We build water-jetting equipment to order for concrete repair contractors, about 40 sets a year. They ask for a hydrodemolition robot on a gantry frame, with a separate control cart, to strip bridge decks and parking floors with nobody holding a lance.

1. Working field of at least 2.6 m by 1.25 m from one set-up. For short bays its length must come down in steps of no more than 1.1 m.
2. In use, the frame stands on no more than 5.0 m by 2.9 m of floor, cart and hoses apart.
3. The customer's pump delivers water at 3,000 bar through a hose of 26 mm outside diameter. The jet's recoil reaches 600 N.
4. The jet crosses the slab at up to 160 mm/s, and is spread over a band at least 55 mm wide, at least four times a second.
5. With the jet square to the slab, the nozzle follows the cut to 60 mm deep. It must also attack at up to 25° to either side, to get under reinforcement.
6. If the tool snags on a bar, nothing may bend, and jet and motion must stop. Spray and chips stay contained at the slab.
7. Outdoor work in wet and grit: the robot sealed to IP64, the controls to IP54.
8. Supply: 400 V, 16 A, five-pin socket. The pump runs only while a 24 V line is closed; an emergency stop at the cart must open it.
9. The whole set weighs no more than 450 kg. Taken apart, no rigid piece is longer than 2.3 m, for our customers' vans.
10. One person wheels the cart, through doorways 800 mm wide.
11. Production cost: €45,000 a set, controls included.

**Design reasoning**

**What the jet does to the machine**

At 3,000 bar water leaves at about √(2 × 300 MPa / 1,000 kg/m³) = 775 m/s. A 1.3 mm nozzle with a discharge coefficient of 0.65 passes 40 L/min and recoils with about 520 N, so 600 N covers it. The force pushes up. With the jet 30° over, 300 N of it pushes sideways. The robot without its cart is budgeted at about 270 kg, or 2.6 kN, so it stays down, but every moving part must be held against lifting.

**A frame that grows by the metre**

The field sets the width: 1,450 mm of carriage travel, 430 of carriage, 80 of buffers and 240 for the guides and rails make 2,200 mm over the rails. Two long rails a side would fit a van, but could not shorten by a metre. I use four a side, each 155 rack pitches or 974 mm long, so the teeth keep their pitch across each joint. Inside a joint, two splice halves are wedged apart by cones on the M10 cross bolts. They seat in the chamfers of both rails and line them up.

All beams share one 100 x 100 mm hollow section of aluminium 6063-T6. The set needs 14.5 m of it, 79 kg. The same section in steel would add 150 kg and break the mass limit.

Four legs stand on braked castors and two props on screw jacks, near the middle of the rails. With about 0.85 kN on one rail, a 2 m span sags 0.8 mm; the full 3.9 m without a prop would sag 6 mm.

**Guides that live in slurry**

Ball rails would need machined seats and good seals along 4 m of wet grit. Instead, 90° ridges are extruded on the beams, and grooved stainless rollers run on them, two above and two below. They hold the truck up, down and sideways; only the far end truck floats 1.5 mm each way, so that one rail guides the bridge. Slotted rubber scrapers clean the ridges, and the rack lies under the beam, out of the falling spray.

The lance hangs 448 mm behind the bridge beam's centre, so recoil twists it with 600 × 0.448 = 269 N m. The ridges that the carriage runs on lie 44 mm nearer the lance; each takes 600 × 0.404 / 0.095 = 2.6 kN sideways, over two rollers, and the closed section sees 6 MPa of shear. An open section would be far softer here.

The same 430 x 270 mm truck serves both bridge ends, the carriage and the lift. The cost aim decides this: four trucks share rollers, hubs, end blocks and jigs.

**Driving both ends of the bridge**

A toothed belt would have to be changed with the frame's length; racks come with their rails. Two bridge motors could fight or skew the bridge. One worm gearmotor turns the near pinion, and a 20 mm cross shaft turns the far one. With 850 N on the far rack the shaft twists by 1.2 mm at the teeth, which I accept.

Three axes use the same 400 W, 3,000 rpm servo motor, 1.27 N m, on worm boxes:

- Bridge, 80:1 at 50% efficiency: 1,700 N at 117 mm/s. The swinging jet pushes back with about 60 N; the rest covers acceleration and scraper drag.
- Carriage, 50:1 at 60%: 1,270 N at 188 mm/s, against 300 N from the tilted jet. At 80:1 it would miss the 160 mm/s.
- Lift, 80:1: 1,700 N. It carries about 28 kg, 275 N; with the jet on, the net push is 325 N upward. The brake's 1.5 N m holds the 0.1 N m that this weight puts on the motor.

**Reaching into the cut**

The post is a short length of the beam, running through the fourth truck. Between its stops it travels 340 mm and takes the nozzle from 268 mm above the slab to 72 below. A plate on a centre pin sets the attack angle to ±30° in steps of 7.5°. An index pin finds each step and two M10 screws clamp it.

A rotating head would need a swivel at 3,000 bar. I swing the whole lance instead: a 250 W motor through 10:1 turns a crank of 10 mm throw five times a second. The lance moves about ±5°, which is 66 mm at the tip. The trunnions lie on the lance's axis, so recoil does not load the crank. The 6.8 N m at the crank gives 680 N on the link; I estimate 100 N for the lance's inertia.

The lance's bore sees 2 × 300 × 7.15² / (7.15² − 2.4²) = 676 MPa by the maximum-shear rule, against a yield of 690. That leaves no room for home-made pressure parts: lance, elbow and nozzle holder are bought, rated for 4,140 bar.

**When the lance meets a bar**

A stiff head would bend the lance, which yields at an estimated 575 N on the nozzle. The oscillator therefore stands on a plate whose three vees sit on rollers, held by two springs with 1.9 kN together. In its weakest direction it lifts at 1,900 × 27.5 / 294 = 178 N. A plunger switch then stops the axes and the jet, and the plate drops back when freed.

**Spray in, lines off the slab**

Four rubber curtains hang from a rim fixed to the carriage, so they stay at the slab while the nozzle sinks. Only the hood's roof moves with the post, and a sensor stops the jet when it leaves its well. A drag chain would fill with chips and need a new length for each frame. Hose and cables hang from sprung masts.

**The cart**

Two bent-tube loops guard a sheet-steel cabinet on rubber mounts. It holds four servo drives, the safety relay and the jet relay. Either stop button cuts the drives' torque, applies the brakes and opens the pump's line. A reset gives the axes power, but the jet has its own start button.

**Making forty a year**

Forty sets use 580 m of beam, enough for an extrusion die but not for casting tools. Plates are laser-cut, and their bearing, pin and dowel seats are machined afterwards. The robot's covers are folded stainless, so they need straight bends and open corners. Rollers and pinion shafts are turned. Gearmotors, castors and electrical units are bought.

**Putting it together and keeping it running**

Trucks are built on the bench. The carriage rolls onto the bridge beam, and the end trucks plug on. The rails plug onto the rear corner cubes, the bridge rolls on, and the front end closes the frame. Each pinion goes in once its truck is on the beam. A hexagon key through eyes in the covers adjusts the eccentric roller pins. The limit flags of bridge and carriage clamp almost anywhere on a ridge.

**Check against the brief**

1. Field: met, 2.92 m between buffers, which leaves the flags 160 mm at each end, by 2 × (823 − 173) = 1.30 m between flags set against the bridge's end plates; steps of 974 mm. The flags are drawn further in, for a smaller field.
2. Floor: met, 4.51 by 2.56 m with the castors swung outward.
3. Pressure and recoil: lance, elbow and nozzle holder are rated for 4,140 bar, but the nozzle and the hose's plug fitting for 3,000, with no margin; the assembled line is to be tested. Their 3,000 bar is a working pressure, so they suit the pump as long as its relief valve opens no higher than their makers allow; that is to be checked on each customer's pump. Recoil: met for lifting, 0.6 kN against 2.6 kN of weight; sliding is open, as told below.
4. Speed, band and rate: met by calculation, 188 mm/s, 66 mm and 5 a second.
5. Depth to be checked: the lift's flag stops the jet at about 61 mm, 11 short of the buffer but only 1 past the 60 asked, so the first robot must show where the sensor trips; if sooner, the flag must sit higher on the post. Angle met, 30°. At full tilt the nozzle reaches only 25 mm deep at the flag, and 36 at the buffer.
6. Snagging and containment: to be tested. On a diagonal the head may hold until about 530 N, close to the lance's yield; lighter springs that still hold the recoil must be worked out before release.
7. Sealing: to be tested.
8. Supply and stop: met by the circuit. Four drives at 2.2 A take 8.8 of the 16 A, and a stop opens two safety contacts in the pump's 24 V line.
9. Mass: not yet certain. The budget is 362 kg; the pieces as drawn come nearer 407, only 43 under the limit, so the first set must be weighed. Longest piece: met, 2.0 m.
10. Cart: met for the doorway, 700 mm wide; handling its 92 kg is to be tested.
11. Cost: not costed; the parts list has yet to be priced against the €45,000. The single beam section, the shared truck and the cross shaft serve it.

Weak spots: if the carriage overruns its flag beside the near rail's rear buffer with the head at −30°, the oscillator's motor touches after about 4 mm of buffer travel, and the breakaway must save it. This stays open: that buffer and its block need more clearance. One pinion covers 16 mm of rack. At 1,700 N the tooth root sees about 110 MPa, but twice that, which the drives could pull, would pass the 205 MPa yield of soft 304. On all three axes they are therefore set to no more than the rated torque before the first run, which costs some acceleration; half as much again would reach the yield if the bridge's worm ran at 62% efficiency instead of 50%. The limit still needs a test, with a run onto the buffers, where the rotor's momentum adds to the load. Even a steady push peaks there at about twice its force, which on the lift's single pinion would pass the yield, so a stronger rack steel or a lower limit must come first. The tilted jet needs a friction coefficient of 0.14 under the feet, which is also to be tested on wet concrete; if they slide, the frame must be weighted or anchored.

design.py (build123d, millimetres) builds the pieces and their assembly, and ends with product, the parts list, where each made piece names the folder of its shop programs. Part 1 of 6:

FILE: design.py
"""Gantry water-jetting robot for concrete removal, with its control cart."""

import math
from collections import defaultdict
from contextlib import contextmanager
from functools import partial

from build123d import *


# Screw threads
PITCH = {3: 0.5, 4: 0.7, 5: 0.8, 6: 1, 8: 1.25, 10: 1.5, 12: 1.75}
CORE = {3: 2.5, 4: 3.3, 5: 4.2, 6: 5, 8: 6.8, 10: 8.5, 12: 10.2}
CLEAR = {3: 3.4, 4: 4.5, 5: 5.5, 6: 6.6, 8: 9, 10: 11, 12: 13.5}
SQUARE = 50  # hole pattern of cubes, legs, spigots and truck plates
SQUARE_HOLES = [(a * SQUARE / 2, b * SQUARE / 2) for a in (-1, 1) for b in (-1, 1)]

# Cut edges: pieces to 300 long are tumbled, longer plates are chamfered on the mill, and longer sheet and tube is brushed
EDGE_BREAK, SHEET_BREAK = 0.4, 0.3

# Racks and pinions
MODULE, PINION_TEETH, PINION_WIDTH, BACKLASH = 2, 30, 20, 0.3
TOOTH_PITCH = math.pi * MODULE
PINION_R = MODULE * PINION_TEETH / 2
RACK_WIDTH, RACK_HEIGHT, RACK_SEAT = 30, 12, 7
RACK_TEETH, BRIDGE_RACK_TEETH, LIFT_RACK_TEETH = 155, 309, 63
RACK_SCREWS, BRIDGE_RACK_SCREWS, LIFT_RACK_SCREWS = ([k * TOOTH_PITCH for k in range(-last, last + 1, step)] for last, step in ((57, 38), (132, 44), (24, 24)))  # each in a tooth
RACK_Y, RACK_SCREW_Y = 18, 10.5  # from the beam's middle
RACK_SETBACK, RACK_DOWEL = 0.2, (6, 14)  # the rails butt, not their racks
RACK_HOLE, RACK_POCKET = 5.8, 10.5  # ISO 273 coarse: the dowel locates the rack
RACK_RELIEF = 1  # between the rack and the wall of its channel

# Beam section
BEAM, WEB, WALL = 100, 88, 3.5
LIP = 36  # the lips begin this far above and below the middle
DECK, RIDGE_Y, RIDGE_FLAT = 45, 44, 2
RACK_BED, FLOOR_WALL = 40, 7.5
CAVITY = (WEB / 2 - WALL, FLOOR_WALL - RACK_BED, DECK - WALL)  # half width, floor, roof
CAVITY_CHAMFER = 6  # the splices seat on these
CROSS_BOLT = 54  # from a beam's end
SPIGOT_PLAY, SPIGOT_WALL, SPIGOT_WEB, SPIGOT_LEAD, PORT_BOSS = 0.3, 5, 3, 1.5, 18
SPLICE_PLAY, SPLICE_SPLIT, SPLICE_LEG, SPLICE_BACK = 0.5, 2, 10, 6
SPLICE_TIE = (7, 6)  # the web between a splice's legs: from the bolt's axis, and thick
JOINT_CONE, CONE_DRAW = (25, 14), 0.05  # 60 degree cones in the rails' webs; their seats lie so much nearer the joint, and draw it shut

# Frame
FRAME_WIDTH, RAIL_TOP, RAILS_A_SIDE = 2200, 500, 4
RAIL_LENGTH = RACK_TEETH * TOOTH_PITCH  # the racks keep their pitch across each joint
FRAME_LENGTH = RAILS_A_SIDE * RAIL_LENGTH + 2 * BEAM
RAIL_X, RAIL_Z = (FRAME_WIDTH - BEAM) / 2, RAIL_TOP - BEAM / 2
END_BEAM_LENGTH = FRAME_WIDTH - 2 * BEAM
CUBE_BORE, CUBE_THREAD = 36, 15.5

# End stops. Struck at full speed with twice the drive's rated force, a buffer gives 8 mm under the bridge (3.2 kN), and 12 under the carriage (4.9 kN)
BUFFER, BUFFER_STUD, BUFFER_RATE = (40, 40), (8, 8), 400
RAIL_BUFFER = (30, 40)  # slimmer and harder than the carriage's: the tilted head's motor passes the rear one and its block
BUFFER_INSET = 18  # the bridge's front ones, from the rails' inner lips
END_PLATE, BUFFER_BLOCK = (70, 2 * LIP - 2, 10), (50, 2 * LIP - 2, RAIL_BUFFER[0])
BUFFER_SEAT_Z = RAIL_BUFFER[0] / 2 + 1  # on its block, from the rail's web

# Legs
LEG_WIDTH, LEG_THICK, LEG_HEIGHT, LEG_TAB, LEG_LAP = 90, 12, 490, 130, 5
LEG_BOTTOM, PROP_DROP = 235, 150
LEG_RIB, LEG_RIB_X = (4, 28, 50), 37
KEYHOLE_FIRST, KEYHOLE_ROWS, KEYHOLE_EYE, KEYHOLE_RISE = 90, 7, 19, 15
LEG_SLOT, LEG_SLOT_Z, LEG_EYE, LEG_EYE_AT = (11, 34), 100, 13, -50
JACK_OUT, JACK_HOLE, JACK_ROD, JACK_HEIGHT, JACK_NUT = 88, 38, 36, 720, (56, 30)
HOLDER = (96, 2 * DECK, 35)
CLAW, CLAW_HEEL, CLAW_RELIEF = (80, 54, 10), 8, 0.5
CLAW_THREAD = 22  # in the holder
FOOT_TUBE, FOOT_WALL, FOOT_TOP, FOOT_BOLTS, FOOT_SLEEVE, SLEEVE_WELD = 50, 4, 70, (18, 50), 16, 2
FOOT_OUT = LEG_THICK + FOOT_TUBE / 2
FOOT_PLATE, GUSSET, GUSSET_EYE, GUSSET_EYE_AT = (110, 165, 8), (4, 125, 100), 8, (18, 34)
CASTOR_WHEEL, CASTOR_TREAD, CASTOR_HEIGHT, CASTOR_TRAIL = 125, 38, 165, 38
CASTOR_PLATE, CASTOR_LEVER = (100, 85, 3), (30, 150)
CASTOR_HOLES = [(a * 40, b * 30) for a in (-1, 1) for b in (-1, 1)]  # castor plate 80 x 60
CASTOR_TURNS = (145, 205, 90, 90)
FOOT_FLOOR = CASTOR_HEIGHT - LEG_BOTTOM

# Truck: X along its beam, Y across, Z from the plate's back towards the beam
TRUCK = (430, 270, 12)
TRUCK_GAP = 8
TRUCK_REACH = TRUCK[2] + TRUCK_GAP + BEAM / 2
RIDGE_Z = TRUCK_REACH - RIDGE_Y
ROLLER_X, ROLLER_Y = 125, 74
ROLLER_D, ROLLER_WIDTH, ROLLER_SHOULDER = 56, 21, 1.5
ROLLER_BEARING = (15, 35, 15.9)  # bearing 3202
PIN_COLLAR, PIN_SOCKET, PIN_PILOT, PIN_THREAD, PIN_OFFSET = (21, 5), (6, 8), (12, 8.5), 13, 1.2
ROLLER_FLOAT = 1.5  # each way, on the idle truck
PINION_X, PINION_Y = 50, -(RACK_BED + RACK_HEIGHT - MODULE + PINION_R)
RACK_Z = TRUCK_REACH - RACK_Y - RACK_WIDTH / 2
PINION_Z, PINION_HUB = RACK_Z - 4, (36, 17)
HUB_D, HUB_LENGTH, HUB_SPIGOT, HUB_PCD = 95, 25, 62, 75
HUB_BEARING, HUB_SHOULDER = (20, 47, 20.6), 10  # bearing 3204
GEARBOX_HOLES = [(HUB_PCD / 2 * math.cos(k * math.tau / 8), -HUB_PCD / 2 * math.sin(k * math.tau / 8)) for k in range(8)]
HUB_HOLES = GEARBOX_HOLES[:5]  # those whose screws come out past the beam
SHAFT_D, SHAFT_COLLAR, SHAFT_TAIL = 20, 26, 63
KEY, KEY_DEPTH, KEY_HUB = 6, 3.5, 2.8  # parallel key DIN 6885
KEY_LENGTH, KEY_AT = 32, 19  # its middle, from a shaft's end
BLOCK, BLOCK_Y, BLOCK_SCREWS, SCRAPER_SCREWS = (20, 76, 50), 92, 23, (13, 37)
BLOCK_X = (TRUCK[0] - BLOCK[0]) / 2
COVER_THICK, COVER_EYE = 2, 12
COVER_Z = TRUCK[2] + BLOCK[2] + COVER_THICK
SCRAPER_THICK, SCRAPER_TOP, SCRAPER_BITE, SCRAPER_SLOT, SCRAPER_PLATE = 6, 104, 0.5, 3, 2
SENSOR_X, SENSOR_Y, SENSOR_LEAD_Z, GROMMET_HOLE = 100, 105, 38, 10
SENSOR_LENGTH, SWITCH_LENGTH, SWITCH_PLUNGER = 36, 30, (4, 2.5)
WINDOW, WINDOW_AT, NOTCH, TONGUE_R, TONGUE_EYE = (46, 12), (158, 43), (26, 26), 12, (195, 12)
NOTCH_R = 2  # its outer corner
IDLE_SLOT, IDLE_SLOT_Y = (46, 12), 116
CIRCLIP = {12: (11.5, 1, 3.3), 15: (14.3, 1, 3.6), 20: (19, 1.2, 4), 35: (37, 1.5, 5.4), 47: (49.5, 1.75, 6.4)}  # DIN 471 and 472: groove, ring, lug

# Worm gearmotors: Z along the output from the mounting face, X towards the motor
GEARBOX_WIDTH, GEARBOX_PILOT, OUTPUT_D = 78, 60, 35
AXIS_GEAR, TOOL_GEAR = (50, 120), (40, 110)  # worm centres, case
MOTOR_D, MOTOR_AT, MOTOR_SHAFT, MOTOR_PLUG = 90, 65, 15, (22, 24)
MOTOR_RPM = 3000
GEARMOTORS = {  # ratio, efficiency, watts, motor length, stator length, brake
    "Bridge": (80, 0.5, 400, 190, 45, True),
    "Carriage": (50, 0.6, 400, 190, 45, True),
    "Lift": (80, 0.5, 400, 190, 45, True),
    "Oscillator": (10, 0.85, 250, 140, 30, False),
}
GEARS = {"Bridge": AXIS_GEAR, "Carriage": AXIS_GEAR, "Lift": AXIS_GEAR, "Oscillator": TOOL_GEAR}
MOTOR_PLUGS = {  # from the motor's end, and the way that it points: the carriage's upward, clear of the side rail
    "Bridge": ((25, 0, 0), (0, 0, 1)),
    "Carriage": ((0, -44, -18), (0, -1, 0)),
    "Lift": ((25, 0, 0), (0, 0, 1)),
    "Oscillator": ((0, -25, 0), (0, 0, 1)),
}

# Bridge and carriage
TRUCK_Y, BRIDGE_OFFSET, CARRIAGE_X = 1130, 80, 95
TRUCK_X = RAIL_X - TRUCK_REACH
BRIDGE_Y, BRIDGE_LENGTH = TRUCK_Y + BRIDGE_OFFSET, 2 * TRUCK_X
CARRIAGE_Y = BRIDGE_Y + TRUCK_REACH
CROSS_SHAFT_LENGTH = BRIDGE_LENGTH - 2 * (SHAFT_TAIL + 1.5)
COUPLING = (35, 74)
BUFFER_X = BRIDGE_OFFSET + TRUCK_REACH - 2

# Limit flags
FLAG_BASE, FLAG_TOP, FLAG_HEIGHT, FLAG_THICK, FLAG_FOOT = 200, 95, 83, 3, 37
FLAG_FACE = 0.5  # from the beam's middle, away from the truck
SADDLE_THICK, SADDLE_BACK, SADDLE_NOSE, SADDLE_TOP, SADDLE_SCREW = 15, 22, 33, 60, -9
SADDLE_HEEL, JAW_HEIGHT = (5, LIP - 1), 10
SADDLE_AT = FLAG_BASE / 2 - 22
RAIL_FLAGS, BRIDGE_FLAGS = (745, 3330), (-200, 400)

# Lift
OUTRIGGER_LENGTH, OUTRIGGER_TUBE, OUTRIGGER_WALL, OUTRIGGER_Z, FLANGE_THICK = 175, 80, 4, 515, 8
FRONT_FLANGE, FRONT_BOLTS = (190, 110), (80, 40)
REAR_FLANGE, REAR_BOLTS = (100, 170), (25, 60)
LIFT_Y, LIFT_Z = CARRIAGE_Y + OUTRIGGER_LENGTH, 635
POST_Y, POST_BOTTOM, POST_LENGTH, POST_CAP = LIFT_Y + TRUCK_REACH, 147, 735, (WEB, BEAM, 10)
POST_MID = POST_BOTTOM + POST_LENGTH / 2
LIFT_RACK_Z, INSERT_LENGTH, BASE_BOLTS = 615, 255, (200, 345)
STOP_BAR, STOP_BOLTS = (70, 24, 12), (380, POST_BOTTOM + POST_LENGTH - CROSS_BOLT)
LIFT_BUFFER, LIFT_BUFFER_Z = (84, 68, 10), 674  # gives 10 mm at twice the drive's rated force and full speed (6.3 kN)
STOP_BLOCK, STOP_PIN, STOP_SCREWS = (24, 56, 12), (12, 24), ((0, -19), (0, 19))
LIFT_SENSOR_X, LIFT_FLAG, LIFT_FLAG_Z, LIFT_FLAG_SCREWS = 178, 26, 565, (-17, -29)
TAPPING_SCREW = (4.8, 13, 4)  # with its core hole

# Hood: the carriage holds its rim, liner and curtains at the slab, and the roof moves in the liner with the post
HOOD_WELL, HOOD_RIM, HOOD_FLANGE, HOOD_LEAN, HOOD_THICK = 380, 10, 22, 15, 2  # wide enough for the tilted head to sink into
HOOD_TOP, HOOD_Z = HOOD_WELL + 2 * (HOOD_THICK + HOOD_RIM), POST_BOTTOM - POST_CAP[2]
LINER_Z, LINER_HEIGHT, LINER_SCREW, LINER_PLAY = 110, 100, 38, 0.15
YOKE_THICK, YOKE_STEM, YOKE_FORK, YOKE_ARM = 12, 90, (310, 372), 36
YOKE_BOLT, HOOD_SETTING = (106, 460), 50  # the hood is set so far up or down
HOOD_ROOF_GAP, HOOD_ROOF_FLANGE, HOOD_VANE, HOOD_SENSOR = 4, 25, (30, 140), (-160, 166)
HOOD_RELIEF = 1  # where the roof's bends meet
CURTAIN, RUBBER = 135, 3
STRIP, STRIP_SCREWS = (360, 16, 2), (-168, -56, 56, 168)
HOOD_SLOT, SEAL_CUT, SEAL_EYE = (244, 96), 1, 13

# Tilt head and oscillator
TILT_Z, TILT_RANGE, TILT_PIN, CLAMP_R = 300, 30, 16, 88
INDEX_R, INDEX_ANGLES = 108, [k * TILT_RANGE / 4 for k in range(-4, 5)]
PLUNGER, PLUNGER_PIN, PLUNGER_TRAVEL = (12, 1.5, 20), 6, 6  # its thread, pitch and length
TOOL_BASE, TILT_THICK = (244, 230, 15), 12
TILT_Y = POST_Y + BEAM / 2 + TOOL_BASE[2]
TILT_OUTLINE = ((70, -75), (TOOL_BASE[0] / 2, -22), (TOOL_BASE[0] / 2, 22), (70, 75), (70, 135))
# Breakaway: two springs hold the head plate's three greased vees on rollers with 1.9 kN. It lifts at 180 to 430 N on the nozzle along either slide; the lance yields at 575
SEAT_AT, SEAT_R, SEAT_ROLLER, SEAT_VEE, SEAT_SCREW = 50, 55, (12, 26), (30, 6.5), 7
HEAD_PLATE, HEAD_PLATE_Y = (140, 210, 12), 30
HEAD_GAP = SEAT_ROLLER[0] * math.sqrt(2) - 2 * SEAT_VEE[1]
HEAD_SPRING, HEAD_SPRING_LENGTHS = (5, 26, 10), (85, 71)  # wire, outside, active coils; free and fitted
HEAD_SPRING_X, HEAD_SPRING_SEAT, HEAD_ROD, HEAD_ROD_HOLE, SPRING_WASHER = 36, (26.5, 3), 120, 16, (8.4, 24, 2)
CHEEK_IN, CHEEK_DEPTH, CHEEK_SCREWS, CHEEK_COVER_SCREWS, COVER_THREAD, WHIP_EYE = 52, 148, (-55, 50, 115), (-50, 10), 16, (75, 95)
CHEEK_OUTLINE = ((0, 130), (80, 130), (CHEEK_DEPTH, 30), (CHEEK_DEPTH, -70), (0, -70))
CHEEK_DOWEL, CHEEK_DOWELS, DOWEL_SLOT, CHEEK_GLAND = (6, 20), (-25, 85), (12, 6.02), (14, 28)
CRANK_AT, TRUNNION_AT = (61, -10), (40, 100)  # behind the head plate, and above the tilt's pivot
THROW, LINK_LENGTH, LINK_EYE, CRANK_HEAD = 10, 50, 40, (44, 15)
LINK_BEARING, LINK_LIP = (12, 28, 8), 2  # bearing 6001
CRANK_PIN, CRANK_COLLAR, PIN_SCREW = (10, 8.5), (16, 4), 4.5
HOLDER_WIDTH, HOLDER_BLOCK, HOLDER_TIP = 40, (-22, 22, -35, 70), 14
LANCE_CLAMP, CLAMP_STEP, CLAMP_GAP, CLAMP_SCREWS = (16, 34), 37, 1, (9, 13.5)  # depth and height
STAY_THICK, STAY_BOLTS, COVER_NOTCH = 4, ((-14, 22), (14, 22)), 68
ARM_AT = (CRANK_AT[0] + LINK_LENGTH - TRUNNION_AT[0], CRANK_AT[1] + THROW - TRUNNION_AT[1])
TRUNNION_STUB, TRUNNION_COLLAR, BUSH = (16, 12), 24, (16, 18, 12, 24)
# Cone-and-thread joints for 9/16 inch tube: a 58 degree cone in a 60 degree seat, a left-hand collar, a gland M26 x 1.5. Lengths run from the tube's tip
LANCE_D, LANCE_BORE, LANCE_CONE, LANCE_THREAD, LANCE_PITCH, LANCE_SEAT = 14.29, 4.8, 7.1, 28, 25.4 / 18, 14.3
LANCE_LOW, LANCE_LENGTH = -338, 457.2
LANCE_SPAN = (LANCE_LOW, LANCE_LOW + LANCE_LENGTH)
PORT, PORT_PITCH, PORT_THREAD, PORT_SEAT, PORT_WAY, WEEP = 26, 1.5, (10, 28), 9.7, 5, 2
COLLAR, COLLAR_SPAN, GLAND_FLATS, GLAND_SPAN = 20, (9, 25), 27, (13, 33, 46)
ELBOW_KNEE, ELBOW_TURN, ELBOW_FACE, ELBOW_REACH, ELBOW_BOLTS = 12, 45, 36, 115, ((-11, 18), (-11, 42))
NOZZLE_HOLDER, NOZZLE_THREAD = (36, 56), 10
NOZZLE_FLATS, NOZZLE_SOCKET, NOZZLE_NOSE, NOZZLE_GAP = (32, 20), (11, 14), (5.4, 7.6), 1
NOZZLE_BORE, WATER_BAR, RECOIL = 1.3, 3000, 600  # the jet's recoil, in N, is the payload

# Masts and junction boxes
MAST_D, MAST_WALL, MAST_LOWER, MAST_UPPER, TALL_LOWER, TALL_UPPER = 48, 3, 220, 245, 400, 190
SPRING_GAP, SPRING_GRIP, SPRING_WIRE, SPRING_R, SPRING_PITCH = 150, 44, 8, 16.5, 14
SPRING_CORE, SPRING_SCREW_TURN = 20, 80
SPRING_SCREWS = [SPRING_GRIP - k * SPRING_PITCH for k in (0.5, 2.5)]  # from a tube's end, each between two coils
MAST_FOOT, MAST_FOOT_HOLES = (140, 70, 8), ((103, -20), (103, 20))
MAST_BRACKET, MAST_BRACKET_STEP, MAST_BRACKET_TOP = (80, 6), 35, 165
FRONT_MAST, TALL_MAST, CARRIAGE_MAST = (268, 92), (-195, 225), (175, 200)  # their feet, in the trucks' coordinates
FRONT_MAST_Z, TALL_MAST_Z, CARRIAGE_MAST_Z, CORNER_MAST_Z = 515, 620, 520, 525
RING_Z, RING_REACH, RING_R, RING_ROD = 1295, 120, 29, 12
STRAP, CABLE_D = (50, 2), 17
BRIDGE_BOX, BRIDGE_BOX_AT = (185, 200, 110), (-122, 265)
CARRIAGE_BOX, CARRIAGE_BOX_AT = (170, 135, 85), (0, 210)
BOX_WALL, BOX_POST, BOX_LID, BOX_FOOT, BRACKET_THICK, ROOF_BEND, ROOF = 3, 11, 15, 1.5, 8, 14, 108
BRIDGE_BRACKET_BOLTS, CARRIAGE_BRACKET_BOLTS = ((-50, 115), (-100, 115), (-160, 115)), ((120, 115), (160, 115))
BOARD, BOARD_RISE = (110, 80, 1.6), 13
BOX_TERMINALS, BOX_TERMINALS_Y, BOX_TERMINALS_EAR, BOX_EARTH = (95, 16, 30), 52, 52, (-70, 0)
BOARD_HOLES = [(a * 50, b * 35) for a in (-1, 1) for b in (-1, 1)]
GLANDS = {12: (15, 20, 6), 20: (24, 26, 13), 25: (29, 30, 17)}  # spanner, height, bore
BOX_GLANDS = {  # wall, thread, height, depth
    BRIDGE_BOX: ((1, 25, -45, 32), (1, 20, -10, 75), (1, 12, 45, 88), (1, 12, 45, 58)),
    CARRIAGE_BOX: ((1, 25, 28, 58), (-1, 20, 36, 48), (-1, 20, 6, 48), (-1, 20, -24, 48), (-1, 12, -40, 73), (1, 12, -40, 73), (1, 12, -4, 36), (1, 12, -30, 36), (-1, 12, 21, 73), (-1, 12, -9, 73)),
}
BOX_VENT = (-55, 90)
SOCKET, SOCKET_HOLES, SOCKET_CUTOUT = (90, 124, 28), [(a * 32.5, b * 55) for a in (-1, 1) for b in (-1, 1)], (71, 82)  # rectangular connector, size 32 B
PLUG_HOOD = (82, 94, 72)

# Cart: X to the rear from the axle, Y across
CART_AT, CART_TURN = (-2613, 530, 0), 3.5
LOOP_D, LOOP_WALL, LOOP_Y, LOOP_BEND = 35, 2, 220, 70
LOOP_FRONT, LOOP_BOTTOM, CROWN, CROWN_R, SLOPE, LOOP_SEAM = -435, 105, (-52, 932), 150, 26, -60
LOOP_REAR = CROWN[0] + CROWN_R
SIN, COS = math.sin(math.radians(SLOPE)), math.cos(math.radians(SLOPE))
KNEE_Z = CROWN[1] + CROWN_R * SIN - (CROWN[0] - CROWN_R * COS - LOOP_FRONT) * COS / SIN
BAR_D, BAR_BEND, CROSS_BAR_Z = 30, 60, 180
HANDLE_RISE, HANDLE_LEG, HANDLE_PEAK, STAND_LEAN, STAND_FOOT = 50, 85, 170, 30, 185
SILL_TOP, AXLE_PLATE_TOP, AXLE_PLATE_FRONT, TAB = 200, 400, -160, (45, 30, 6)
TAB_HOLE = 30
SILL_SCREWS, PANEL_SLOTS = ((-331, 152), (-133, 373), (50, 371)), ((32, 588, 36, 18), (-6, 442, 52, 26))
SIDE_PANEL_THICK, SIDE_PANEL_GAP = 2.5, 3
HEADER_THICK, HEADER_SPAN, HEADER_ANGLES, HEADER_SCREW, HEADER_SCREW_Y = 5, 28, (126, 24), 9, 150
TOP_COVER_THICK, TOP_COVER_LAP = 3, 5
WHEEL_D, WHEEL_WIDTH, WHEEL_HUB, WHEEL_Y, RIM_D, TREADS, AXLE_D, WHEEL_PLAY = 380, 85, 75, 227, 335, 36, 25, 0.7
AXLE_LENGTH, AXLE_WASHER = 2 * (WHEEL_Y + WHEEL_HUB + WHEEL_PLAY), (25, 44, 4)
BEARER, BEARER_X, MOUNT, MOUNT_Y = (40, 5), (-340, -60), (30, 20), 150
CABINET_FRONT, CABINET_REAR, CABINET_FLOOR, CABINET_TOP, CABINET_HALF, SHEET = -420, 62, 205, 1015, 196, 2
LID_SINK, STEP_AT, RECESS = 5, 284, 57
RIVET_NUT, GASKET = (9, 13, 2), (10, 3)  # hole, head and its height, which the covers seat on; foam strip, free
LID, LID_AT, CONSOLE, CONSOLE_AT, DOOR, DOOR_Z = (376, 246), 150, (376, 296), 445, (366, 560), 605
COVER_RIM, COVER_INSET, COVER_PITCH = 28, 10, 180  # from a cover's edge to its opening and to its screws, and their widest pitch
PARTITION_X, PARTITION_TOP, DIN_RAILS, DIN_LENGTH = -140, 775, (560, 405, 497), 300  # the mains' rail in front, the controls' and the terminals' behind
TERMINALS, TERMINAL_WIDTH, TERMINAL_FITTINGS = 33, 5.2, 3 + 2 * 10 + 4 * 17  # a partition, two end stops and four screen clamps
SERVO_DRIVE, SERVO_GAP, SERVO_Z, SERVO_EAR = (60, 170, 165), 15, 640, (20, 3)
FILTER, FILTER_CUTOUT, FAN_Z, INLET_Z, FAN_DEPTH, INLET_DEPTH = (150, 12), 124, 790, 440, 60, 20
PANEL_HOLE = 22.3
SELECTORS, BUTTONS = ((-140, -25), (-65, -25), (10, -25)), ((-135, -98), (-65, -98), (5, -98))
STOP_BUTTON, DISPLAY, CONSOLE_GRIP = (100, -98), (0, 60), (100, 28)
GRIP_SPAN, GRIP_HEIGHT, FRONT_GRIPS = 120, 50, (172, 330)
HANGER, HANGER_AT, HANGER_FOOT = (150, 130, 25, 6), (470, -42), 34  # span, depth, width, thickness
ISOLATOR, MAINS_GLAND, CART_SOCKET, PUMP_GLAND = (-60, 400), (-100, 270), (90, 268), (-90, 268)
REAR_STOP = (-90, 920)  # faces the gantry
FLAP, HINGE_AT, HINGE_X, HINGE_SCREW, FLAP_BUMPER = (390, 330, 4), (290, 6), 165, 12, (20, 12)
FLAP_NOTCH, FLAP_NOTCH_X, FLAP_KNOB = (115, 90), 85, (-130, -320)
DIN_UNITS = (  # name, rail, width, height, depth, grams
    ("Residual-current device", 0, 72, 85, 68, 450, "residual-current device type B, 4-pole, 25 A, 30 mA"),
    ("Circuit breaker", 0, 54, 85, 68, 380, "circuit breaker C16, 3-pole"),
    ("Mains filter", 0, 60, 100, 95, 1100, "three-phase mains filter 400 V 16 A"),
    ("Contactor", 0, 45, 85, 90, 420, "contactor 3-pole 18 A, coil 24 V"),
    ("Power supply", 0, 60, 100, 115, 900, "power supply 400 V to 24 V 5 A, short-circuit proof"),
    ("Safety relay", 1, 68, 100, 110, 480, "two-channel safety relay 24 V, 8 NO, 6 A"),
    ("Jet relay", 1, 22.5, 100, 110, 190, "safety relay 24 V with monitored start, 3 NO, 6 A"),
    ("Controller", 1, 110, 95, 75, 550, "compact PLC 24 V, 16 inputs, 12 relay outputs, CAN"),
    ("Radio receiver", 1, 45, 95, 100, 300, "radio remote receiver 24 V with stop channel"),
    ("Terminal strip", 2, TERMINALS * TERMINAL_WIDTH + TERMINAL_FITTINGS, 49, 40, 480, "terminal strip, 32 push-in terminals and earth, 2.5 mm2, 5.2 wide, 800 V, with a partition, end stops and four screen clamps"),
)
UNIT_SIZES = {entry[0]: entry[2:5] for entry in DIN_UNITS} | {"Servo drive": SERVO_DRIVE}

X, Y, Z = Vector(1, 0, 0), Vector(0, 1, 0), Vector(0, 0, 1)
UP = (Align.CENTER, Align.CENTER, Align.MIN)
DOWN = (Align.CENTER, Align.CENTER, Align.MAX)
FLIP = Rot(180, 0, 0)


# ---------------------------------------------------------------- shared features


def frame(origin, x, z):
    return Location(Plane(tuple(origin), tuple(x), tuple(z)))


def facing(origin, z):
    """A place whose Z points along z."""
    return Location(Plane(tuple(origin), z_dir=tuple(z)))


def point(place, *xyz):
    return (place * Pos(*xyz)).position


def along(place, way):
    return point(place, way) - place.position


def on(place, points, z=0):
    return [place * Pos(x, y, z) for x, y in points]


def top(points, z):
    return on(Location(), points, z)


def corners(x, y):
    return [(a * x, b * y) for a in (-1, 1) for b in (-1, 1)]


def polar(r, degrees):
    return r * math.cos(math.radians(degrees)), r * math.sin(math.radians(degrees))


def bore(spots, d, depth):
    """A hole below each spot, whose Z points out of the face."""
    with Locations(*spots):
        Cylinder(d / 2, depth, align=DOWN, mode=Mode.SUBTRACT)


def tap(spots, d, depth):
    """Blind threads, with the drill's run-out below them."""
    bore(spots, d, depth)
    bore(spots, CORE[d], depth + 2 * PITCH[d])


def countersink(spots, d):
    """Seats for ISO 10642 heads."""
    with Locations(*spots):
        Cone(d / 2, 1.12 * d, 0.62 * d, align=DOWN, mode=Mode.SUBTRACT)


def turned(profile):
    """The half section through (diameter, z) points, to be revolved about Z."""
    with BuildSketch(Plane.XZ) as half:
        Polygon(*[(d / 2, z) for d, z in profile], align=None)
    return half.sketch


def solid_of(profile):
    with BuildPart() as pin:
        revolve(turned([(0, profile[0][1]), *profile, (0, profile[-1][1])]), Axis.Z)
    return pin.part


def cone_rise(wide, narrow, angle=60):
    """Along the axis."""
    return (wide - narrow) / 2 / math.tan(math.radians(angle / 2))


def hexagon(flats, z=0):
    with BuildSketch(Plane.XY.offset(z)) as six:
        RegularPolygon(flats / 2, 6, major_radius=False)
    return six.sketch


def rounded(points, radii):
    """A polygon whose corners have these radii."""
    with BuildSketch() as shape:
        Polygon(*points, align=None)
        for corner, radius in zip(points, radii):
            if radius:
                fillet(shape.vertices().sort_by_distance(Vector(corner))[0], radius)
    return shape.sketch


def folded(points, thick, radius):
    """A bent sheet seen on edge: the points run along one face, and the metal lies to their left."""
    face = [Vector(p) for p in points]
    ways = [(b - a).normalized() for a, b in zip(face, face[1:])]
    lefts = [Z.cross(w) for w in ways]
    other = [p + (a + b) * thick / (1 + a.dot(b)) for p, a, b in zip(face, lefts[:1] + lefts, lefts + lefts[-1:])]
    outside = [a.cross(b).Z > 0 for a, b in zip(ways, ways[1:])]
    near = [0, *(radius + thick * out for out in outside), 0]
    far = [0, *(radius + thick * (not out) for out in outside), 0]
    return rounded([(p.X, p.Y) for p in face + other[::-1]], near + far[::-1])


def brushed(sheet, thick, size):
    """Breaks the edges between a sheet's faces and its cuts, but for those of round holes; size 0 leaves it as cut."""
    if not size:
        return sheet
    with BuildPart() as smooth:
        add(sheet)
        normals = defaultdict(list)
        for face in smooth.faces():
            for edge in face.edges():
                normals[edge].append(face.normal_at(edge @ 0.5))
        chamfer([edge for edge, pair in normals.items() if pair[0].dot(pair[-1]) < 0.5 and not edge.is_closed and abs(edge.length - thick) > 0.01], size)
    return smooth.part


def brush_ends(bar, axis):
    """Breaks the edges of both sawn ends."""
    first, *_, last = bar.faces().sort_by(axis)
    chamfer(first.edges() + last.edges(), SHEET_BREAK)


def bent_tube(points, radii, d, wall):
    with BuildPart() as tube:
        with BuildLine() as path:
            FilletPolyline(*points, radius=radii)
        with BuildSketch(Plane(points[0], z_dir=Vector(points[1]) - Vector(points[0]))):
            Circle(d / 2)
            Circle(d / 2 - wall, mode=Mode.SUBTRACT)
        sweep(path=path.wire())
    return tube.part


def keyway(z):
    """A closed keyway along Z, on the +X side of a shaft."""
    with BuildSketch(Plane((SHAFT_D / 2 - KEY_DEPTH, 0, z), Z, X)) as slot:
        SlotOverall(KEY_LENGTH, KEY)
    extrude(slot.sketch, amount=KEY, mode=Mode.SUBTRACT)


def hub_keyway(length):
    """As far as this on each side of z = 0."""
    Box(SHAFT_D / 2 + KEY_HUB, KEY, 2 * length, align=(Align.MIN, Align.CENTER, Align.CENTER), mode=Mode.SUBTRACT)


def shaft_groove(d, z, way=1):
    """Profile points of a circlip groove that starts at z."""
    groove, ring, _ = CIRCLIP[d]
    return [(groove, z), (groove, z + way * (ring + 0.1))]


# ---------------------------------------------------------------- beams and frame


def cavity(play=0, corner_play=0):
    """The beams' hollow, or what fits in it."""
    half, floor, roof = CAVITY
    with BuildSketch() as room:
        with Locations((0, (floor + roof) / 2)):
            Rectangle(2 * (half - play), roof - floor - 2 * play)
        chamfer(room.vertices(), CAVITY_CHAMFER - 2 * (play - corner_play))
    return room.sketch


def beam_section():
    half, tip, rib = BEAM / 2, RIDGE_FLAT / 2, RACK_Y + RACK_WIDTH / 2 + RACK_RELIEF
    ridge = [(2 * RIDGE_Y - half, DECK), (RIDGE_Y - tip, half), (RIDGE_Y + tip, half), (half, DECK), (half, LIP), (WEB / 2, LIP)]
    side = ridge + [(y, -z) for y, z in reversed(ridge)] + [(rib, -DECK), (rib, -RACK_BED)]
    with BuildSketch() as section:
        Polygon(*side, *[(-y, z) for y, z in reversed(side)], align=None)
        add(cavity(), mode=Mode.SUBTRACT)
    return section.sketch


def rack_dowel(screws):
    """Between the two middle screws."""
    middle = len(screws) // 2
    return (screws[middle - 1] + screws[middle]) / 2


def beam(length, bolts=(), rack_screws=(), cones=()):
    with BuildPart() as bar:
        extrude(Plane.YZ * beam_section(), amount=length / 2, dir=X, both=True)
        for xs, d in ((bolts, CLEAR[10]), (cones, JOINT_CONE[0])):
            if xs:
                bore([facing((x, BEAM / 2, 0), Y) for x in xs], d, BEAM)
        if rack_screws:
            for xs, d in ((rack_screws, 5), ([rack_dowel(rack_screws)], RACK_DOWEL[0])):
                bore([facing((x, RACK_SCREW_Y, -RACK_BED), -Z) for x in xs], d, FLOOR_WALL)
    return bar.part


def end_bolts(length):
    return [side * (length / 2 - CROSS_BOLT) for side in (-1, 1)]


def make_side_rail():
    return beam(RAIL_LENGTH, [], RACK_SCREWS, end_bolts(RAIL_LENGTH))


def make_stop_rail():
    """The last rail serves either side: the rear one of its two holes takes the buffer's block"""
    return beam(RAIL_LENGTH, [-CROSS_BOLT, CROSS_BOLT], RACK_SCREWS, end_bolts(RAIL_LENGTH))


def make_end_beam():
    return beam(END_BEAM_LENGTH, end_bolts(END_BEAM_LENGTH))


def make_bridge_beam():
    return beam(BRIDGE_LENGTH, end_bolts(BRIDGE_LENGTH), BRIDGE_RACK_SCREWS)


def make_post():
    with BuildPart() as post:
        add(beam(POST_LENGTH, [z - POST_MID for z in BASE_BOLTS + STOP_BOLTS], [LIFT_RACK_Z - POST_MID + x for x in LIFT_RACK_SCREWS]))
        bore(top([(LIFT_FLAG_Z - POST_MID, y - FLAG_FACE) for y in LIFT_FLAG_SCREWS], DECK), TAPPING_SCREW[2], WALL)
        brush_ends(post, Axis.X)
    return post.part


def spigot_section():
    """The extrusion that plugs into the beams, with four screw ports, and two webs that bear the cross bolt's clamp"""
    wide, high, mid = 2 * (CAVITY[0] - SPIGOT_PLAY), CAVITY[2] - CAVITY[1] - 2 * SPIGOT_PLAY, (CAVITY[1] + CAVITY[2]) / 2
    with BuildSketch() as hollow:
        with Locations((0, mid)):
            Rectangle(wide - 2 * SPIGOT_WALL, high - 2 * SPIGOT_WALL)
        with Locations(*corners(SQUARE / 2 + PORT_BOSS / 2, SQUARE / 2 + PORT_BOSS / 2)):
            Rectangle(2 * PORT_BOSS, 2 * PORT_BOSS, mode=Mode.SUBTRACT)
        with Locations(*[(0, side * (CLEAR[10] / 2 + 1 + SPIGOT_WEB / 2)) for side in (-1, 1)]):
            Rectangle(wide, SPIGOT_WEB, mode=Mode.SUBTRACT)
        fillet(hollow.vertices(), 2)
    with BuildSketch() as section:
        add(cavity(SPIGOT_PLAY, SPIGOT_PLAY))
        add(hollow.sketch, mode=Mode.SUBTRACT)
        with Locations(*SQUARE_HOLES):
            Circle(CORE[10] / 2, mode=Mode.SUBTRACT)
    return section.sketch


def spigot(length, bolts, tapped_end=0):
    """The end that enters the beam has a lead-in."""
    with BuildPart() as bar:
        extrude(Plane.YZ * spigot_section(), amount=length / 2, dir=X, both=True)
        chamfer(bar.faces().sort_by(Axis.X)[0 if tapped_end > 0 else -1].outer_wire().edges(), SPIGOT_LEAD)
        bore([facing((x, BEAM / 2, 0), Y) for x in bolts], CLEAR[10], BEAM)
        if tapped_end:
            bore(on(frame(X * tapped_end * length / 2, Y, X * tapped_end), SQUARE_HOLES), 10, 24)
    return bar.part


def make_spigot():
    return spigot(2 * CROSS_BOLT, [0])


def joint_cone_profile():
    """z = 0 is its face, flush with the rail's web."""
    d, tip = JOINT_CONE[0] - 0.04, JOINT_CONE[1]
    return [(tip, -WALL - cone_rise(d, tip)), (d, -WALL), (d, -0.5), (d - 1, 0)]


def make_joint_cone():
    profile = joint_cone_profile()
    with BuildPart() as cone:
        revolve(turned([(CLEAR[10], profile[0][1]), *profile, (CLEAR[10], 0)]), Axis.Z)
    return cone.part


def cone_seats(xs):
    d = joint_cone_profile()[1][0]
    with Locations(*[facing((x, side * CAVITY[0], 0), Y * side) for x in xs for side in (-1, 1)]):
        Cone(CLEAR[10] / 2 - 0.5, d / 2, cone_rise(d, CLEAR[10] - 1), align=DOWN, mode=Mode.SUBTRACT)


def make_rail_spigot():
    """Its cones draw a rail against the corner cube"""
    with BuildPart() as bar:
        add(spigot(2 * CROSS_BOLT, [-CONE_DRAW]))
        cone_seats([-CONE_DRAW])
    return bar.part


SPLICE_SEATS = (CONE_DRAW - CROSS_BOLT, CROSS_BOLT - CONE_DRAW)


def splice_section(way):
    """The upper (1) or lower (-1) half of a splice. The cones force the two apart into the chamfers of both rails, which lines the rails up.
    A web between the cones' seats closes each half, and takes the bolt's 20 kN (M10 at 40 N m) in plain compression"""
    inside, between, (tie, thick) = abs(CAVITY[2 if way > 0 else 1]) - SPLICE_PLAY - SPLICE_BACK, 2 * (CAVITY[0] - SPLICE_PLAY - SPLICE_LEG), SPLICE_TIE
    with BuildSketch() as section:
        add(cavity(SPLICE_PLAY))
        with Locations((0, way * (inside + tie + thick) / 2)):
            RectangleRounded(between, inside - tie - thick, 4, mode=Mode.SUBTRACT)
        RectangleRounded(between, 2 * tie, 1, mode=Mode.SUBTRACT)
        with Locations((0, way * (SPLICE_SPLIT - BEAM) / 2)):
            Rectangle(BEAM, BEAM, mode=Mode.SUBTRACT)
    return section.sketch


def splice(way):
    with BuildPart() as bar:
        extrude(Plane.YZ * splice_section(way), amount=2 * CROSS_BOLT, dir=X, both=True)
        cone_seats(SPLICE_SEATS)
    return bar.part


def make_splice():
    return splice(1)


def make_splice_keel():
    return splice(-1)


def make_post_spigot():
    return spigot(2 * CROSS_BOLT, [0], 1)


def make_post_insert():
    return spigot(INSERT_LENGTH, [z - POST_BOTTOM - INSERT_LENGTH / 2 for z in BASE_BOLTS + STOP_BOLTS[:1]], -1)


def rack(teeth, screws):
    """Teeth down; both ends lie in the middle of a gap. The pinion runs beside the screws."""
    line, lean, start = MODULE - RACK_HEIGHT, math.tan(math.radians(20)), -teeth * TOOTH_PITCH / 2
    root, tip = TOOTH_PITCH / 4 + 1.25 * MODULE * lean, TOOTH_PITCH / 4 - MODULE * lean
    tooth = [(-root, line + 1.25 * MODULE), (-tip, -RACK_HEIGHT), (tip, -RACK_HEIGHT), (root, line + 1.25 * MODULE)]
    flanks = [(start + (k + 0.5) * TOOTH_PITCH + x, z) for k in range(teeth) for x, z in tooth]
    end = -start - RACK_SETBACK
    with BuildPart() as bar:
        with BuildSketch(Plane.XZ):
            Polygon((-end, 0), (-end, tooth[0][1]), *flanks, (end, tooth[0][1]), (end, 0), align=None)
        extrude(amount=RACK_WIDTH / 2, both=True)
        seats = [facing((x, RACK_SCREW_Y - RACK_Y, -RACK_HEIGHT), -Z) for x in (rack_dowel(screws), *screws)]
        bore(seats[:1], RACK_DOWEL[0], RACK_HEIGHT)
        bore(seats[1:], RACK_HOLE, RACK_HEIGHT)
        bore(seats, RACK_POCKET, RACK_HEIGHT - RACK_SEAT)
    return bar.part


def make_rack():
    return rack(RACK_TEETH, RACK_SCREWS)


def make_bridge_rack():
    return rack(BRIDGE_RACK_TEETH, BRIDGE_RACK_SCREWS)


def make_lift_rack():
    return rack(LIFT_RACK_TEETH, LIFT_RACK_SCREWS)


def make_corner_cube():
    with BuildPart() as cube:
        Box(BEAM, BEAM, BEAM)
        bore([facing(way * BEAM / 2, way) for way in (X, Y, Z)], CUBE_BORE, BEAM)
        for way in (X, Y, Z, -X, -Y, -Z):
            tap(on(facing(way * BEAM / 2, way), SQUARE_HOLES), 8, CUBE_THREAD)
    return cube.part


END_PLATE_THREAD = Pos(CROSS_BOLT - BUFFER_INSET, 0, END_PLATE[2])
BUFFER_SEAT = facing((BUFFER_BLOCK[0] / 2, 0, BUFFER_SEAT_Z), X)


def make_end_plate():
    """Lies between a beam's lips under its last cross bolt, and spreads the load over the web. On the front end beam it carries the bridge's buffer."""
    with BuildPart() as plate:
        with BuildSketch():
            with Locations((END_PLATE_THREAD.position.X / 2, 0)):
                RectangleRounded(*END_PLATE[:2], 3)
        extrude(amount=END_PLATE[2])
        bore([FLIP], CLEAR[10], END_PLATE[2])
        bore([END_PLATE_THREAD], BUFFER_STUD[0], END_PLATE[2])
    return plate.part


def make_buffer_block():
    """Stands between the stop rail's lips as the nut of a cross bolt, and holds the rear buffer in line with the truck's plate"""
    with BuildPart() as block:
        Box(*BUFFER_BLOCK, align=UP)
        bore([FLIP], 10, BUFFER_BLOCK[2])
        tap([BUFFER_SEAT], BUFFER_STUD[0], BUFFER_STUD[1] + 4)
    return block.part


# ---------------------------------------------------------------- legs: X across, Y up from the lower end, Z outward


def make_leg():
    with BuildPart() as leg:
        Box(LEG_WIDTH, LEG_HEIGHT - LEG_THICK, LEG_THICK, align=(Align.CENTER, Align.MIN, Align.MIN))
        with BuildSketch():
            with Locations(*[(side * SQUARE / 2, KEYHOLE_FIRST + row * SQUARE) for side in (-1, 1) for row in range(KEYHOLE_ROWS)]):
                with Locations((0, KEYHOLE_RISE)):
                    Circle(KEYHOLE_EYE / 2)
                with Locations((0, KEYHOLE_RISE / 2)):
                    SlotCenterToCenter(KEYHOLE_RISE, CLEAR[8], rotation=90)
            with Locations((0, LEG_SLOT_Z)):
                SlotOverall(LEG_SLOT[1], LEG_SLOT[0], rotation=90)
        extrude(amount=LEG_THICK, mode=Mode.SUBTRACT)
        bore(top([(0, y) for y in FOOT_BOLTS], LEG_THICK), 10, LEG_THICK)
    return leg.part


def make_leg_top():
    """Welded on the leg; X runs outward from the screw jack's hole."""
    with BuildPart() as plate:
        with BuildSketch():
            with Locations(((LEG_TAB - LEG_LAP) / 2 - JACK_OUT, 0)):
                RectangleRounded(LEG_TAB + LEG_LAP, LEG_WIDTH, LEG_LAP)
        extrude(amount=LEG_THICK)
        bore(top([(0, 0)], LEG_THICK), JACK_HOLE, LEG_THICK)
        bore(top([(LEG_EYE_AT, 0)], LEG_THICK), LEG_EYE, LEG_THICK)
    return plate.part


def make_leg_rib():
    """Welded under the leg's top, outside the sweep of the jack's nut."""
    thick, out, down = LEG_RIB
    with BuildPart() as rib:
        with BuildSketch():
            add(rounded([(0, 0), (out, 0), (out, 5), (8, 14), (5, down), (0, down)], (0, 0, 0, 15, 0, 0)))
        extrude(amount=thick)
    return rib.part


def make_leg_holder():
    wide, high, deep = HOLDER
    with BuildPart() as block:
        Box(wide, high, deep, align=UP)
        bore(top([(0, 0)], deep), 10, deep)
        tap(top(SQUARE_HOLES, deep), 8, CUBE_THREAD)
        tap([facing((0, side * high / 2, deep / 2), Y * side) for side in (-1, 1)], 10, CLAW_THREAD)
    return block.part


def make_claw():
    """A strap clamp: its heel stands on the holder, and the screw draws its vee onto the beam's outer ridge."""
    long, wide, thick = CLAW
    vee = BEAM / 2 - RIDGE_Y
    with BuildPart() as claw:
        with Locations((0, wide - HOLDER[2] / 2)):
            Box(long, wide, thick, align=(Align.CENTER, Align.MAX, Align.MIN))
        with BuildSketch(Plane.YZ):
            with Locations((HOLDER[2] / 2 + vee, 0)):
                Polygon((-vee, 0), (vee, 0), (0, vee), align=None)
        extrude(amount=long / 2, both=True, mode=Mode.SUBTRACT)
        with Locations((0, CLAW_HEEL - HOLDER[2] / 2)):
            Box(long, wide, CLAW_RELIEF, align=(Align.CENTER, Align.MIN, Align.MIN), mode=Mode.SUBTRACT)
        bore(top([(0, 0)], thick), CLEAR[10], thick)
    return claw.part


SLEEVE_HOLES = [facing((0, side * FOOT_TUBE / 2, y - FOOT_FLOOR - FOOT_PLATE[2]), Y * side) for y in FOOT_BOLTS for side in (-1, 1)]


def make_foot_post():
    """The sleeves' holes are chamfered for their welds, which are dressed flush."""
    low, hole = FOOT_FLOOR + FOOT_PLATE[2], FOOT_SLEEVE + 0.2
    with BuildPart() as post:
        with BuildSketch():
            RectangleRounded(FOOT_TUBE, FOOT_TUBE, 1.5 * FOOT_WALL)
            RectangleRounded(FOOT_TUBE - 2 * FOOT_WALL, FOOT_TUBE - 2 * FOOT_WALL, FOOT_WALL / 2, mode=Mode.SUBTRACT)
        extrude(amount=FOOT_TOP - low)
        bore(SLEEVE_HOLES, hole, FOOT_WALL)
        with Locations(*SLEEVE_HOLES):
            Cone(hole / 2, hole / 2 + SLEEVE_WELD, SLEEVE_WELD, align=DOWN, mode=Mode.SUBTRACT)
    return post.part


def make_foot_sleeve():
    """Welded through the post, so that its bolt clamps on solid metal"""
    with BuildPart() as sleeve:
        Cylinder(FOOT_SLEEVE / 2, FOOT_TUBE, align=UP)
        bore([FLIP], CLEAR[10], FOOT_TUBE)
    return sleeve.part


def make_foot_plate():
    """Takes a castor, or lets a screw jack through."""
    wide, long, thick = FOOT_PLATE
    with BuildPart() as plate:
        with BuildSketch():
            with Locations((0, long / 2 - CASTOR_PLATE[1] / 2 - 12)):
                RectangleRounded(wide, long, 10)
            with Locations((0, JACK_OUT - FOOT_OUT)):
                Circle(5, mode=Mode.SUBTRACT)  # drains the post
            Circle(JACK_HOLE / 2, mode=Mode.SUBTRACT)
        extrude(amount=thick)
        bore(top(CASTOR_HOLES, thick), CLEAR[8], thick)
    return plate.part


def make_foot_gusset():
    thick, long, high = GUSSET
    with BuildPart() as gusset:
        with BuildSketch():
            Polygon((0, 0), (long, 0), (long, 6), (FOOT_TUBE - 6, high), (0, high), align=None)
        extrude(amount=thick)
        bore(top([GUSSET_EYE_AT], thick), GUSSET_EYE, thick)
    return gusset.part


# ---------------------------------------------------------------- trucks


def hub_seat(x, y):
    bore(top([(x, y)], TRUCK[2]), HUB_SPIGOT, TRUCK[2])
    bore(top([(x + a, y + b) for a, b in HUB_HOLES], TRUCK[2]), CLEAR[6], TRUCK[2])


BLOCK_THREADS = [facing((x, y, 0), -Z) for side in (-1, 1) for x, y in corners(BLOCK_X, BLOCK_Y + side * BLOCK_SCREWS)]

def truck_plate(hand, m8):
    long, high, thick = TRUCK
    notch_y = WINDOW_AT[1] - 4
    with BuildPart() as plate:
        with BuildSketch() as outline:
            RectangleRounded(long, high, 5)
            with Locations(*corners(long / 2, notch_y)):
                SlotOverall(2 * NOTCH[0], NOTCH[1], mode=Mode.SUBTRACT)
            for side, radius in ((-1, TONGUE_R), (1, NOTCH_R)):
                fillet([outline.vertices().sort_by_distance(Vector(spot))[0] for spot in corners(long / 2, notch_y + side * NOTCH[1] / 2)], radius)
            with Locations((-TONGUE_EYE[0], 0), (TONGUE_EYE[0], 0)):
                Circle(TONGUE_EYE[1] / 2, mode=Mode.SUBTRACT)
            with Locations(*corners(*WINDOW_AT)):  # the ridges are rinsed through these
                SlotOverall(*WINDOW, mode=Mode.SUBTRACT)
        extrude(amount=thick)
        hub_seat(hand * PINION_X, PINION_Y)
        bore(top(corners(ROLLER_X, ROLLER_Y), thick), PIN_PILOT[0], thick)
        bore(BLOCK_THREADS, 6, thick)
        with Locations(*BLOCK_THREADS):  # their mouths lie open on the plate's back
            Cone(6 / 2, 6 / 2 + EDGE_BREAK, EDGE_BREAK, align=DOWN, mode=Mode.SUBTRACT)
        bore(top(m8, thick), 8, thick)
    return plate.part


def foot_bolts(foot):
    """Where a mast foot is screwed on: its bolts lie towards the truck's middle."""
    return [(foot[0] - math.copysign(x, foot[0]), foot[1] + y) for x, y in MAST_FOOT_HOLES]


FRONT_FLANGE_BOLTS = [(x, OUTRIGGER_Z - RAIL_Z + y) for x, y in corners(*FRONT_BOLTS)]
REAR_FLANGE_BOLTS = [(OUTRIGGER_Z - LIFT_Z + y, x) for x, y in corners(*REAR_BOLTS)]
YOKE_BOLTS = [(YOKE_BOLT[1] - LIFT_Z, side * YOKE_BOLT[0]) for side in (-1, 1)]
LIFT_STOP = Pos(LIFT_BUFFER_Z - LIFT_Z, 0, TRUCK[2])


def make_drive_truck_plate():
    return truck_plate(1, [*[(x - BRIDGE_OFFSET, y) for x, y in SQUARE_HOLES], *BRIDGE_BRACKET_BOLTS, *foot_bolts(FRONT_MAST), (-BUFFER_X, 0)])


def make_idle_truck_plate():
    with BuildPart() as plate:
        add(truck_plate(-1, [*[(x + BRIDGE_OFFSET, y) for x, y in SQUARE_HOLES], (BUFFER_X, 0)]))
        with BuildSketch():
            with Locations((0, IDLE_SLOT_Y)):
                SlotOverall(*IDLE_SLOT)
        extrude(amount=TRUCK[2], mode=Mode.SUBTRACT)
    return plate.part


def make_carriage_plate():
    return truck_plate(1, [*CARRIAGE_BRACKET_BOLTS, *FRONT_FLANGE_BOLTS])


def make_lift_plate():
    with BuildPart() as plate:
        add(truck_plate(1, REAR_FLANGE_BOLTS + YOKE_BOLTS))
        bore([LIFT_STOP], STOP_PIN[0], TRUCK[2])
        bore(on(LIFT_STOP, STOP_SCREWS), 6, TRUCK[2])
    return plate.part


def roller_profile():
    """Outside and bore, from the shoulder's end."""
    _, seat, wide = ROLLER_BEARING
    apex = 2 * (ROLLER_Y - DECK - BEAM / 2 + RIDGE_Y)
    mid, flank, end = ROLLER_WIDTH / 2, (ROLLER_D - apex) / 2, ROLLER_SHOULDER + wide
    outside = [(ROLLER_D - 1, 0), (ROLLER_D, 0.5), (ROLLER_D, mid - flank), (apex + 1.2, mid - 0.6), (apex + 1.2, mid + 0.6), (ROLLER_D, mid + flank), (ROLLER_D, ROLLER_WIDTH - 0.5), (ROLLER_D - 1, ROLLER_WIDTH)]
    groove = shaft_groove(seat, end)
    tight = seat - 0.02  # N7
    inside = [(seat - 4, 0), (seat - 4, ROLLER_SHOULDER), (tight, ROLLER_SHOULDER), (tight, end), *groove, (tight, groove[1][1]), (tight, ROLLER_WIDTH - 0.5), (seat + 1, ROLLER_WIDTH)]
    return outside, inside


def make_roller():
    outside, inside = roller_profile()
    with BuildPart() as roller:
        revolve(turned(outside + inside[::-1]), Axis.Z)
    return roller.part


def pin_profiles(play):
    """The stud in the plate below z = 0, and the collar and bearing seat above it: k6, or g6 where the bearing slides."""
    pilot, deep = PIN_PILOT[0] - 0.02, PIN_PILOT[1]
    seat, collar, end = ROLLER_BEARING[0] + (-0.02 if play else 0.01), PIN_COLLAR[1] - play, PIN_COLLAR[1] + ROLLER_BEARING[2] + play
    tip, groove = -TRUCK[2] - PIN_THREAD, shaft_groove(ROLLER_BEARING[0], end)
    stud = [(8, tip), (10, tip + 1), (10, -deep - 3), (7.8, -deep - 3), (7.8, -deep), (pilot - 1, -deep), (pilot, 0.5 - deep), (pilot, 0)]
    head = [(PIN_COLLAR[0], 0), (PIN_COLLAR[0], collar), (seat, collar), (seat, end), *groove, (seat, groove[1][1]), (seat, end + 2.5), (seat - 1, end + 3)]
    return stud, head


def roller_pin(play):
    """A hexagon key turns and holds it through the cover's eye."""
    (stud, head), (flats, deep) = pin_profiles(play), PIN_SOCKET
    with BuildPart() as pin:
        with Locations((PIN_OFFSET, 0)):
            add(solid_of(stud))
        add(solid_of(head))
        bore([Pos(0, 0, head[-1][1])], flats, deep + 2)
        extrude(hexagon(flats, head[-1][1]), amount=-deep, mode=Mode.SUBTRACT)
    return pin.part


def make_roller_pin():
    """The idle truck's eccentric: its roller floats along it, so that only the drive truck's rail guides the bridge sideways."""
    return roller_pin(ROLLER_FLOAT)


def make_eccentric_pin():
    """The two across from the rack set the pinion's mesh; the two beside it then take the play out of the truck."""
    return roller_pin(0)


def hub_profile():
    _, seat, wide = HUB_BEARING
    spigot_d, back, end = HUB_SPIGOT - 0.02, -HUB_LENGTH, HUB_SHOULDER - wide
    outside = [(HUB_D - 2, back), (HUB_D, back + 1), (HUB_D, 0), (spigot_d, 0), (spigot_d, TRUCK[2] - 0.8), (spigot_d - 1.6, TRUCK[2])]
    groove = shaft_groove(seat, end, -1)
    inside = [(GEARBOX_PILOT + 1, back), (GEARBOX_PILOT, back + 0.5), (GEARBOX_PILOT, back + 3), (seat + 2, back + 3), (seat, back + 4), (seat, groove[1][1]), *groove[::-1], (seat, end), (seat, HUB_SHOULDER), (seat - 6, HUB_SHOULDER), (seat - 6, TRUCK[2])]
    return outside, inside


def make_bearing_hub():
    outside, inside = hub_profile()
    with BuildPart() as hub:
        revolve(turned(outside + inside[::-1]), Axis.Z)
        bore(top(HUB_HOLES, 0), CLEAR[6], HUB_LENGTH)
    return hub.part


def shaft_tail():
    """What pinion shaft and crank shaft share: gearbox end, circlip groove, bearing seat."""
    slip, seat, end = SHAFT_D - 0.02, SHAFT_D + 0.01, HUB_SHOULDER - HUB_BEARING[2]
    groove = shaft_groove(SHAFT_D, end, -1)
    return [(slip - 2, -SHAFT_TAIL), (slip, 1 - SHAFT_TAIL), (slip, groove[1][1]), *groove[::-1], (seat, end), (seat, HUB_SHOULDER), (SHAFT_COLLAR, HUB_SHOULDER)]


def pinion_shaft_profile():
    slip, shoulder, end = SHAFT_D - 0.02, PINION_Z - PINION_HUB[1], PINION_Z + PINION_WIDTH - 0.2
    return [*shaft_tail(), (SHAFT_COLLAR, shoulder), (slip, shoulder), (slip, end - 0.5), (slip - 1, end)]


PINION_KEY_Z = PINION_Z + (PINION_WIDTH - PINION_HUB[1]) / 2
PINION_THREAD = 16


def make_pinion_shaft():
    profile = pinion_shaft_profile()
    with BuildPart() as shaft:
        revolve(turned([(0, profile[0][1]), *profile, (0, profile[-1][1])]), Axis.Z)
        tap(top([(0, 0)], profile[-1][1]), 6, PINION_THREAD)
        keyway(KEY_AT - SHAFT_TAIL)
        keyway(PINION_KEY_Z)
    return shaft.part
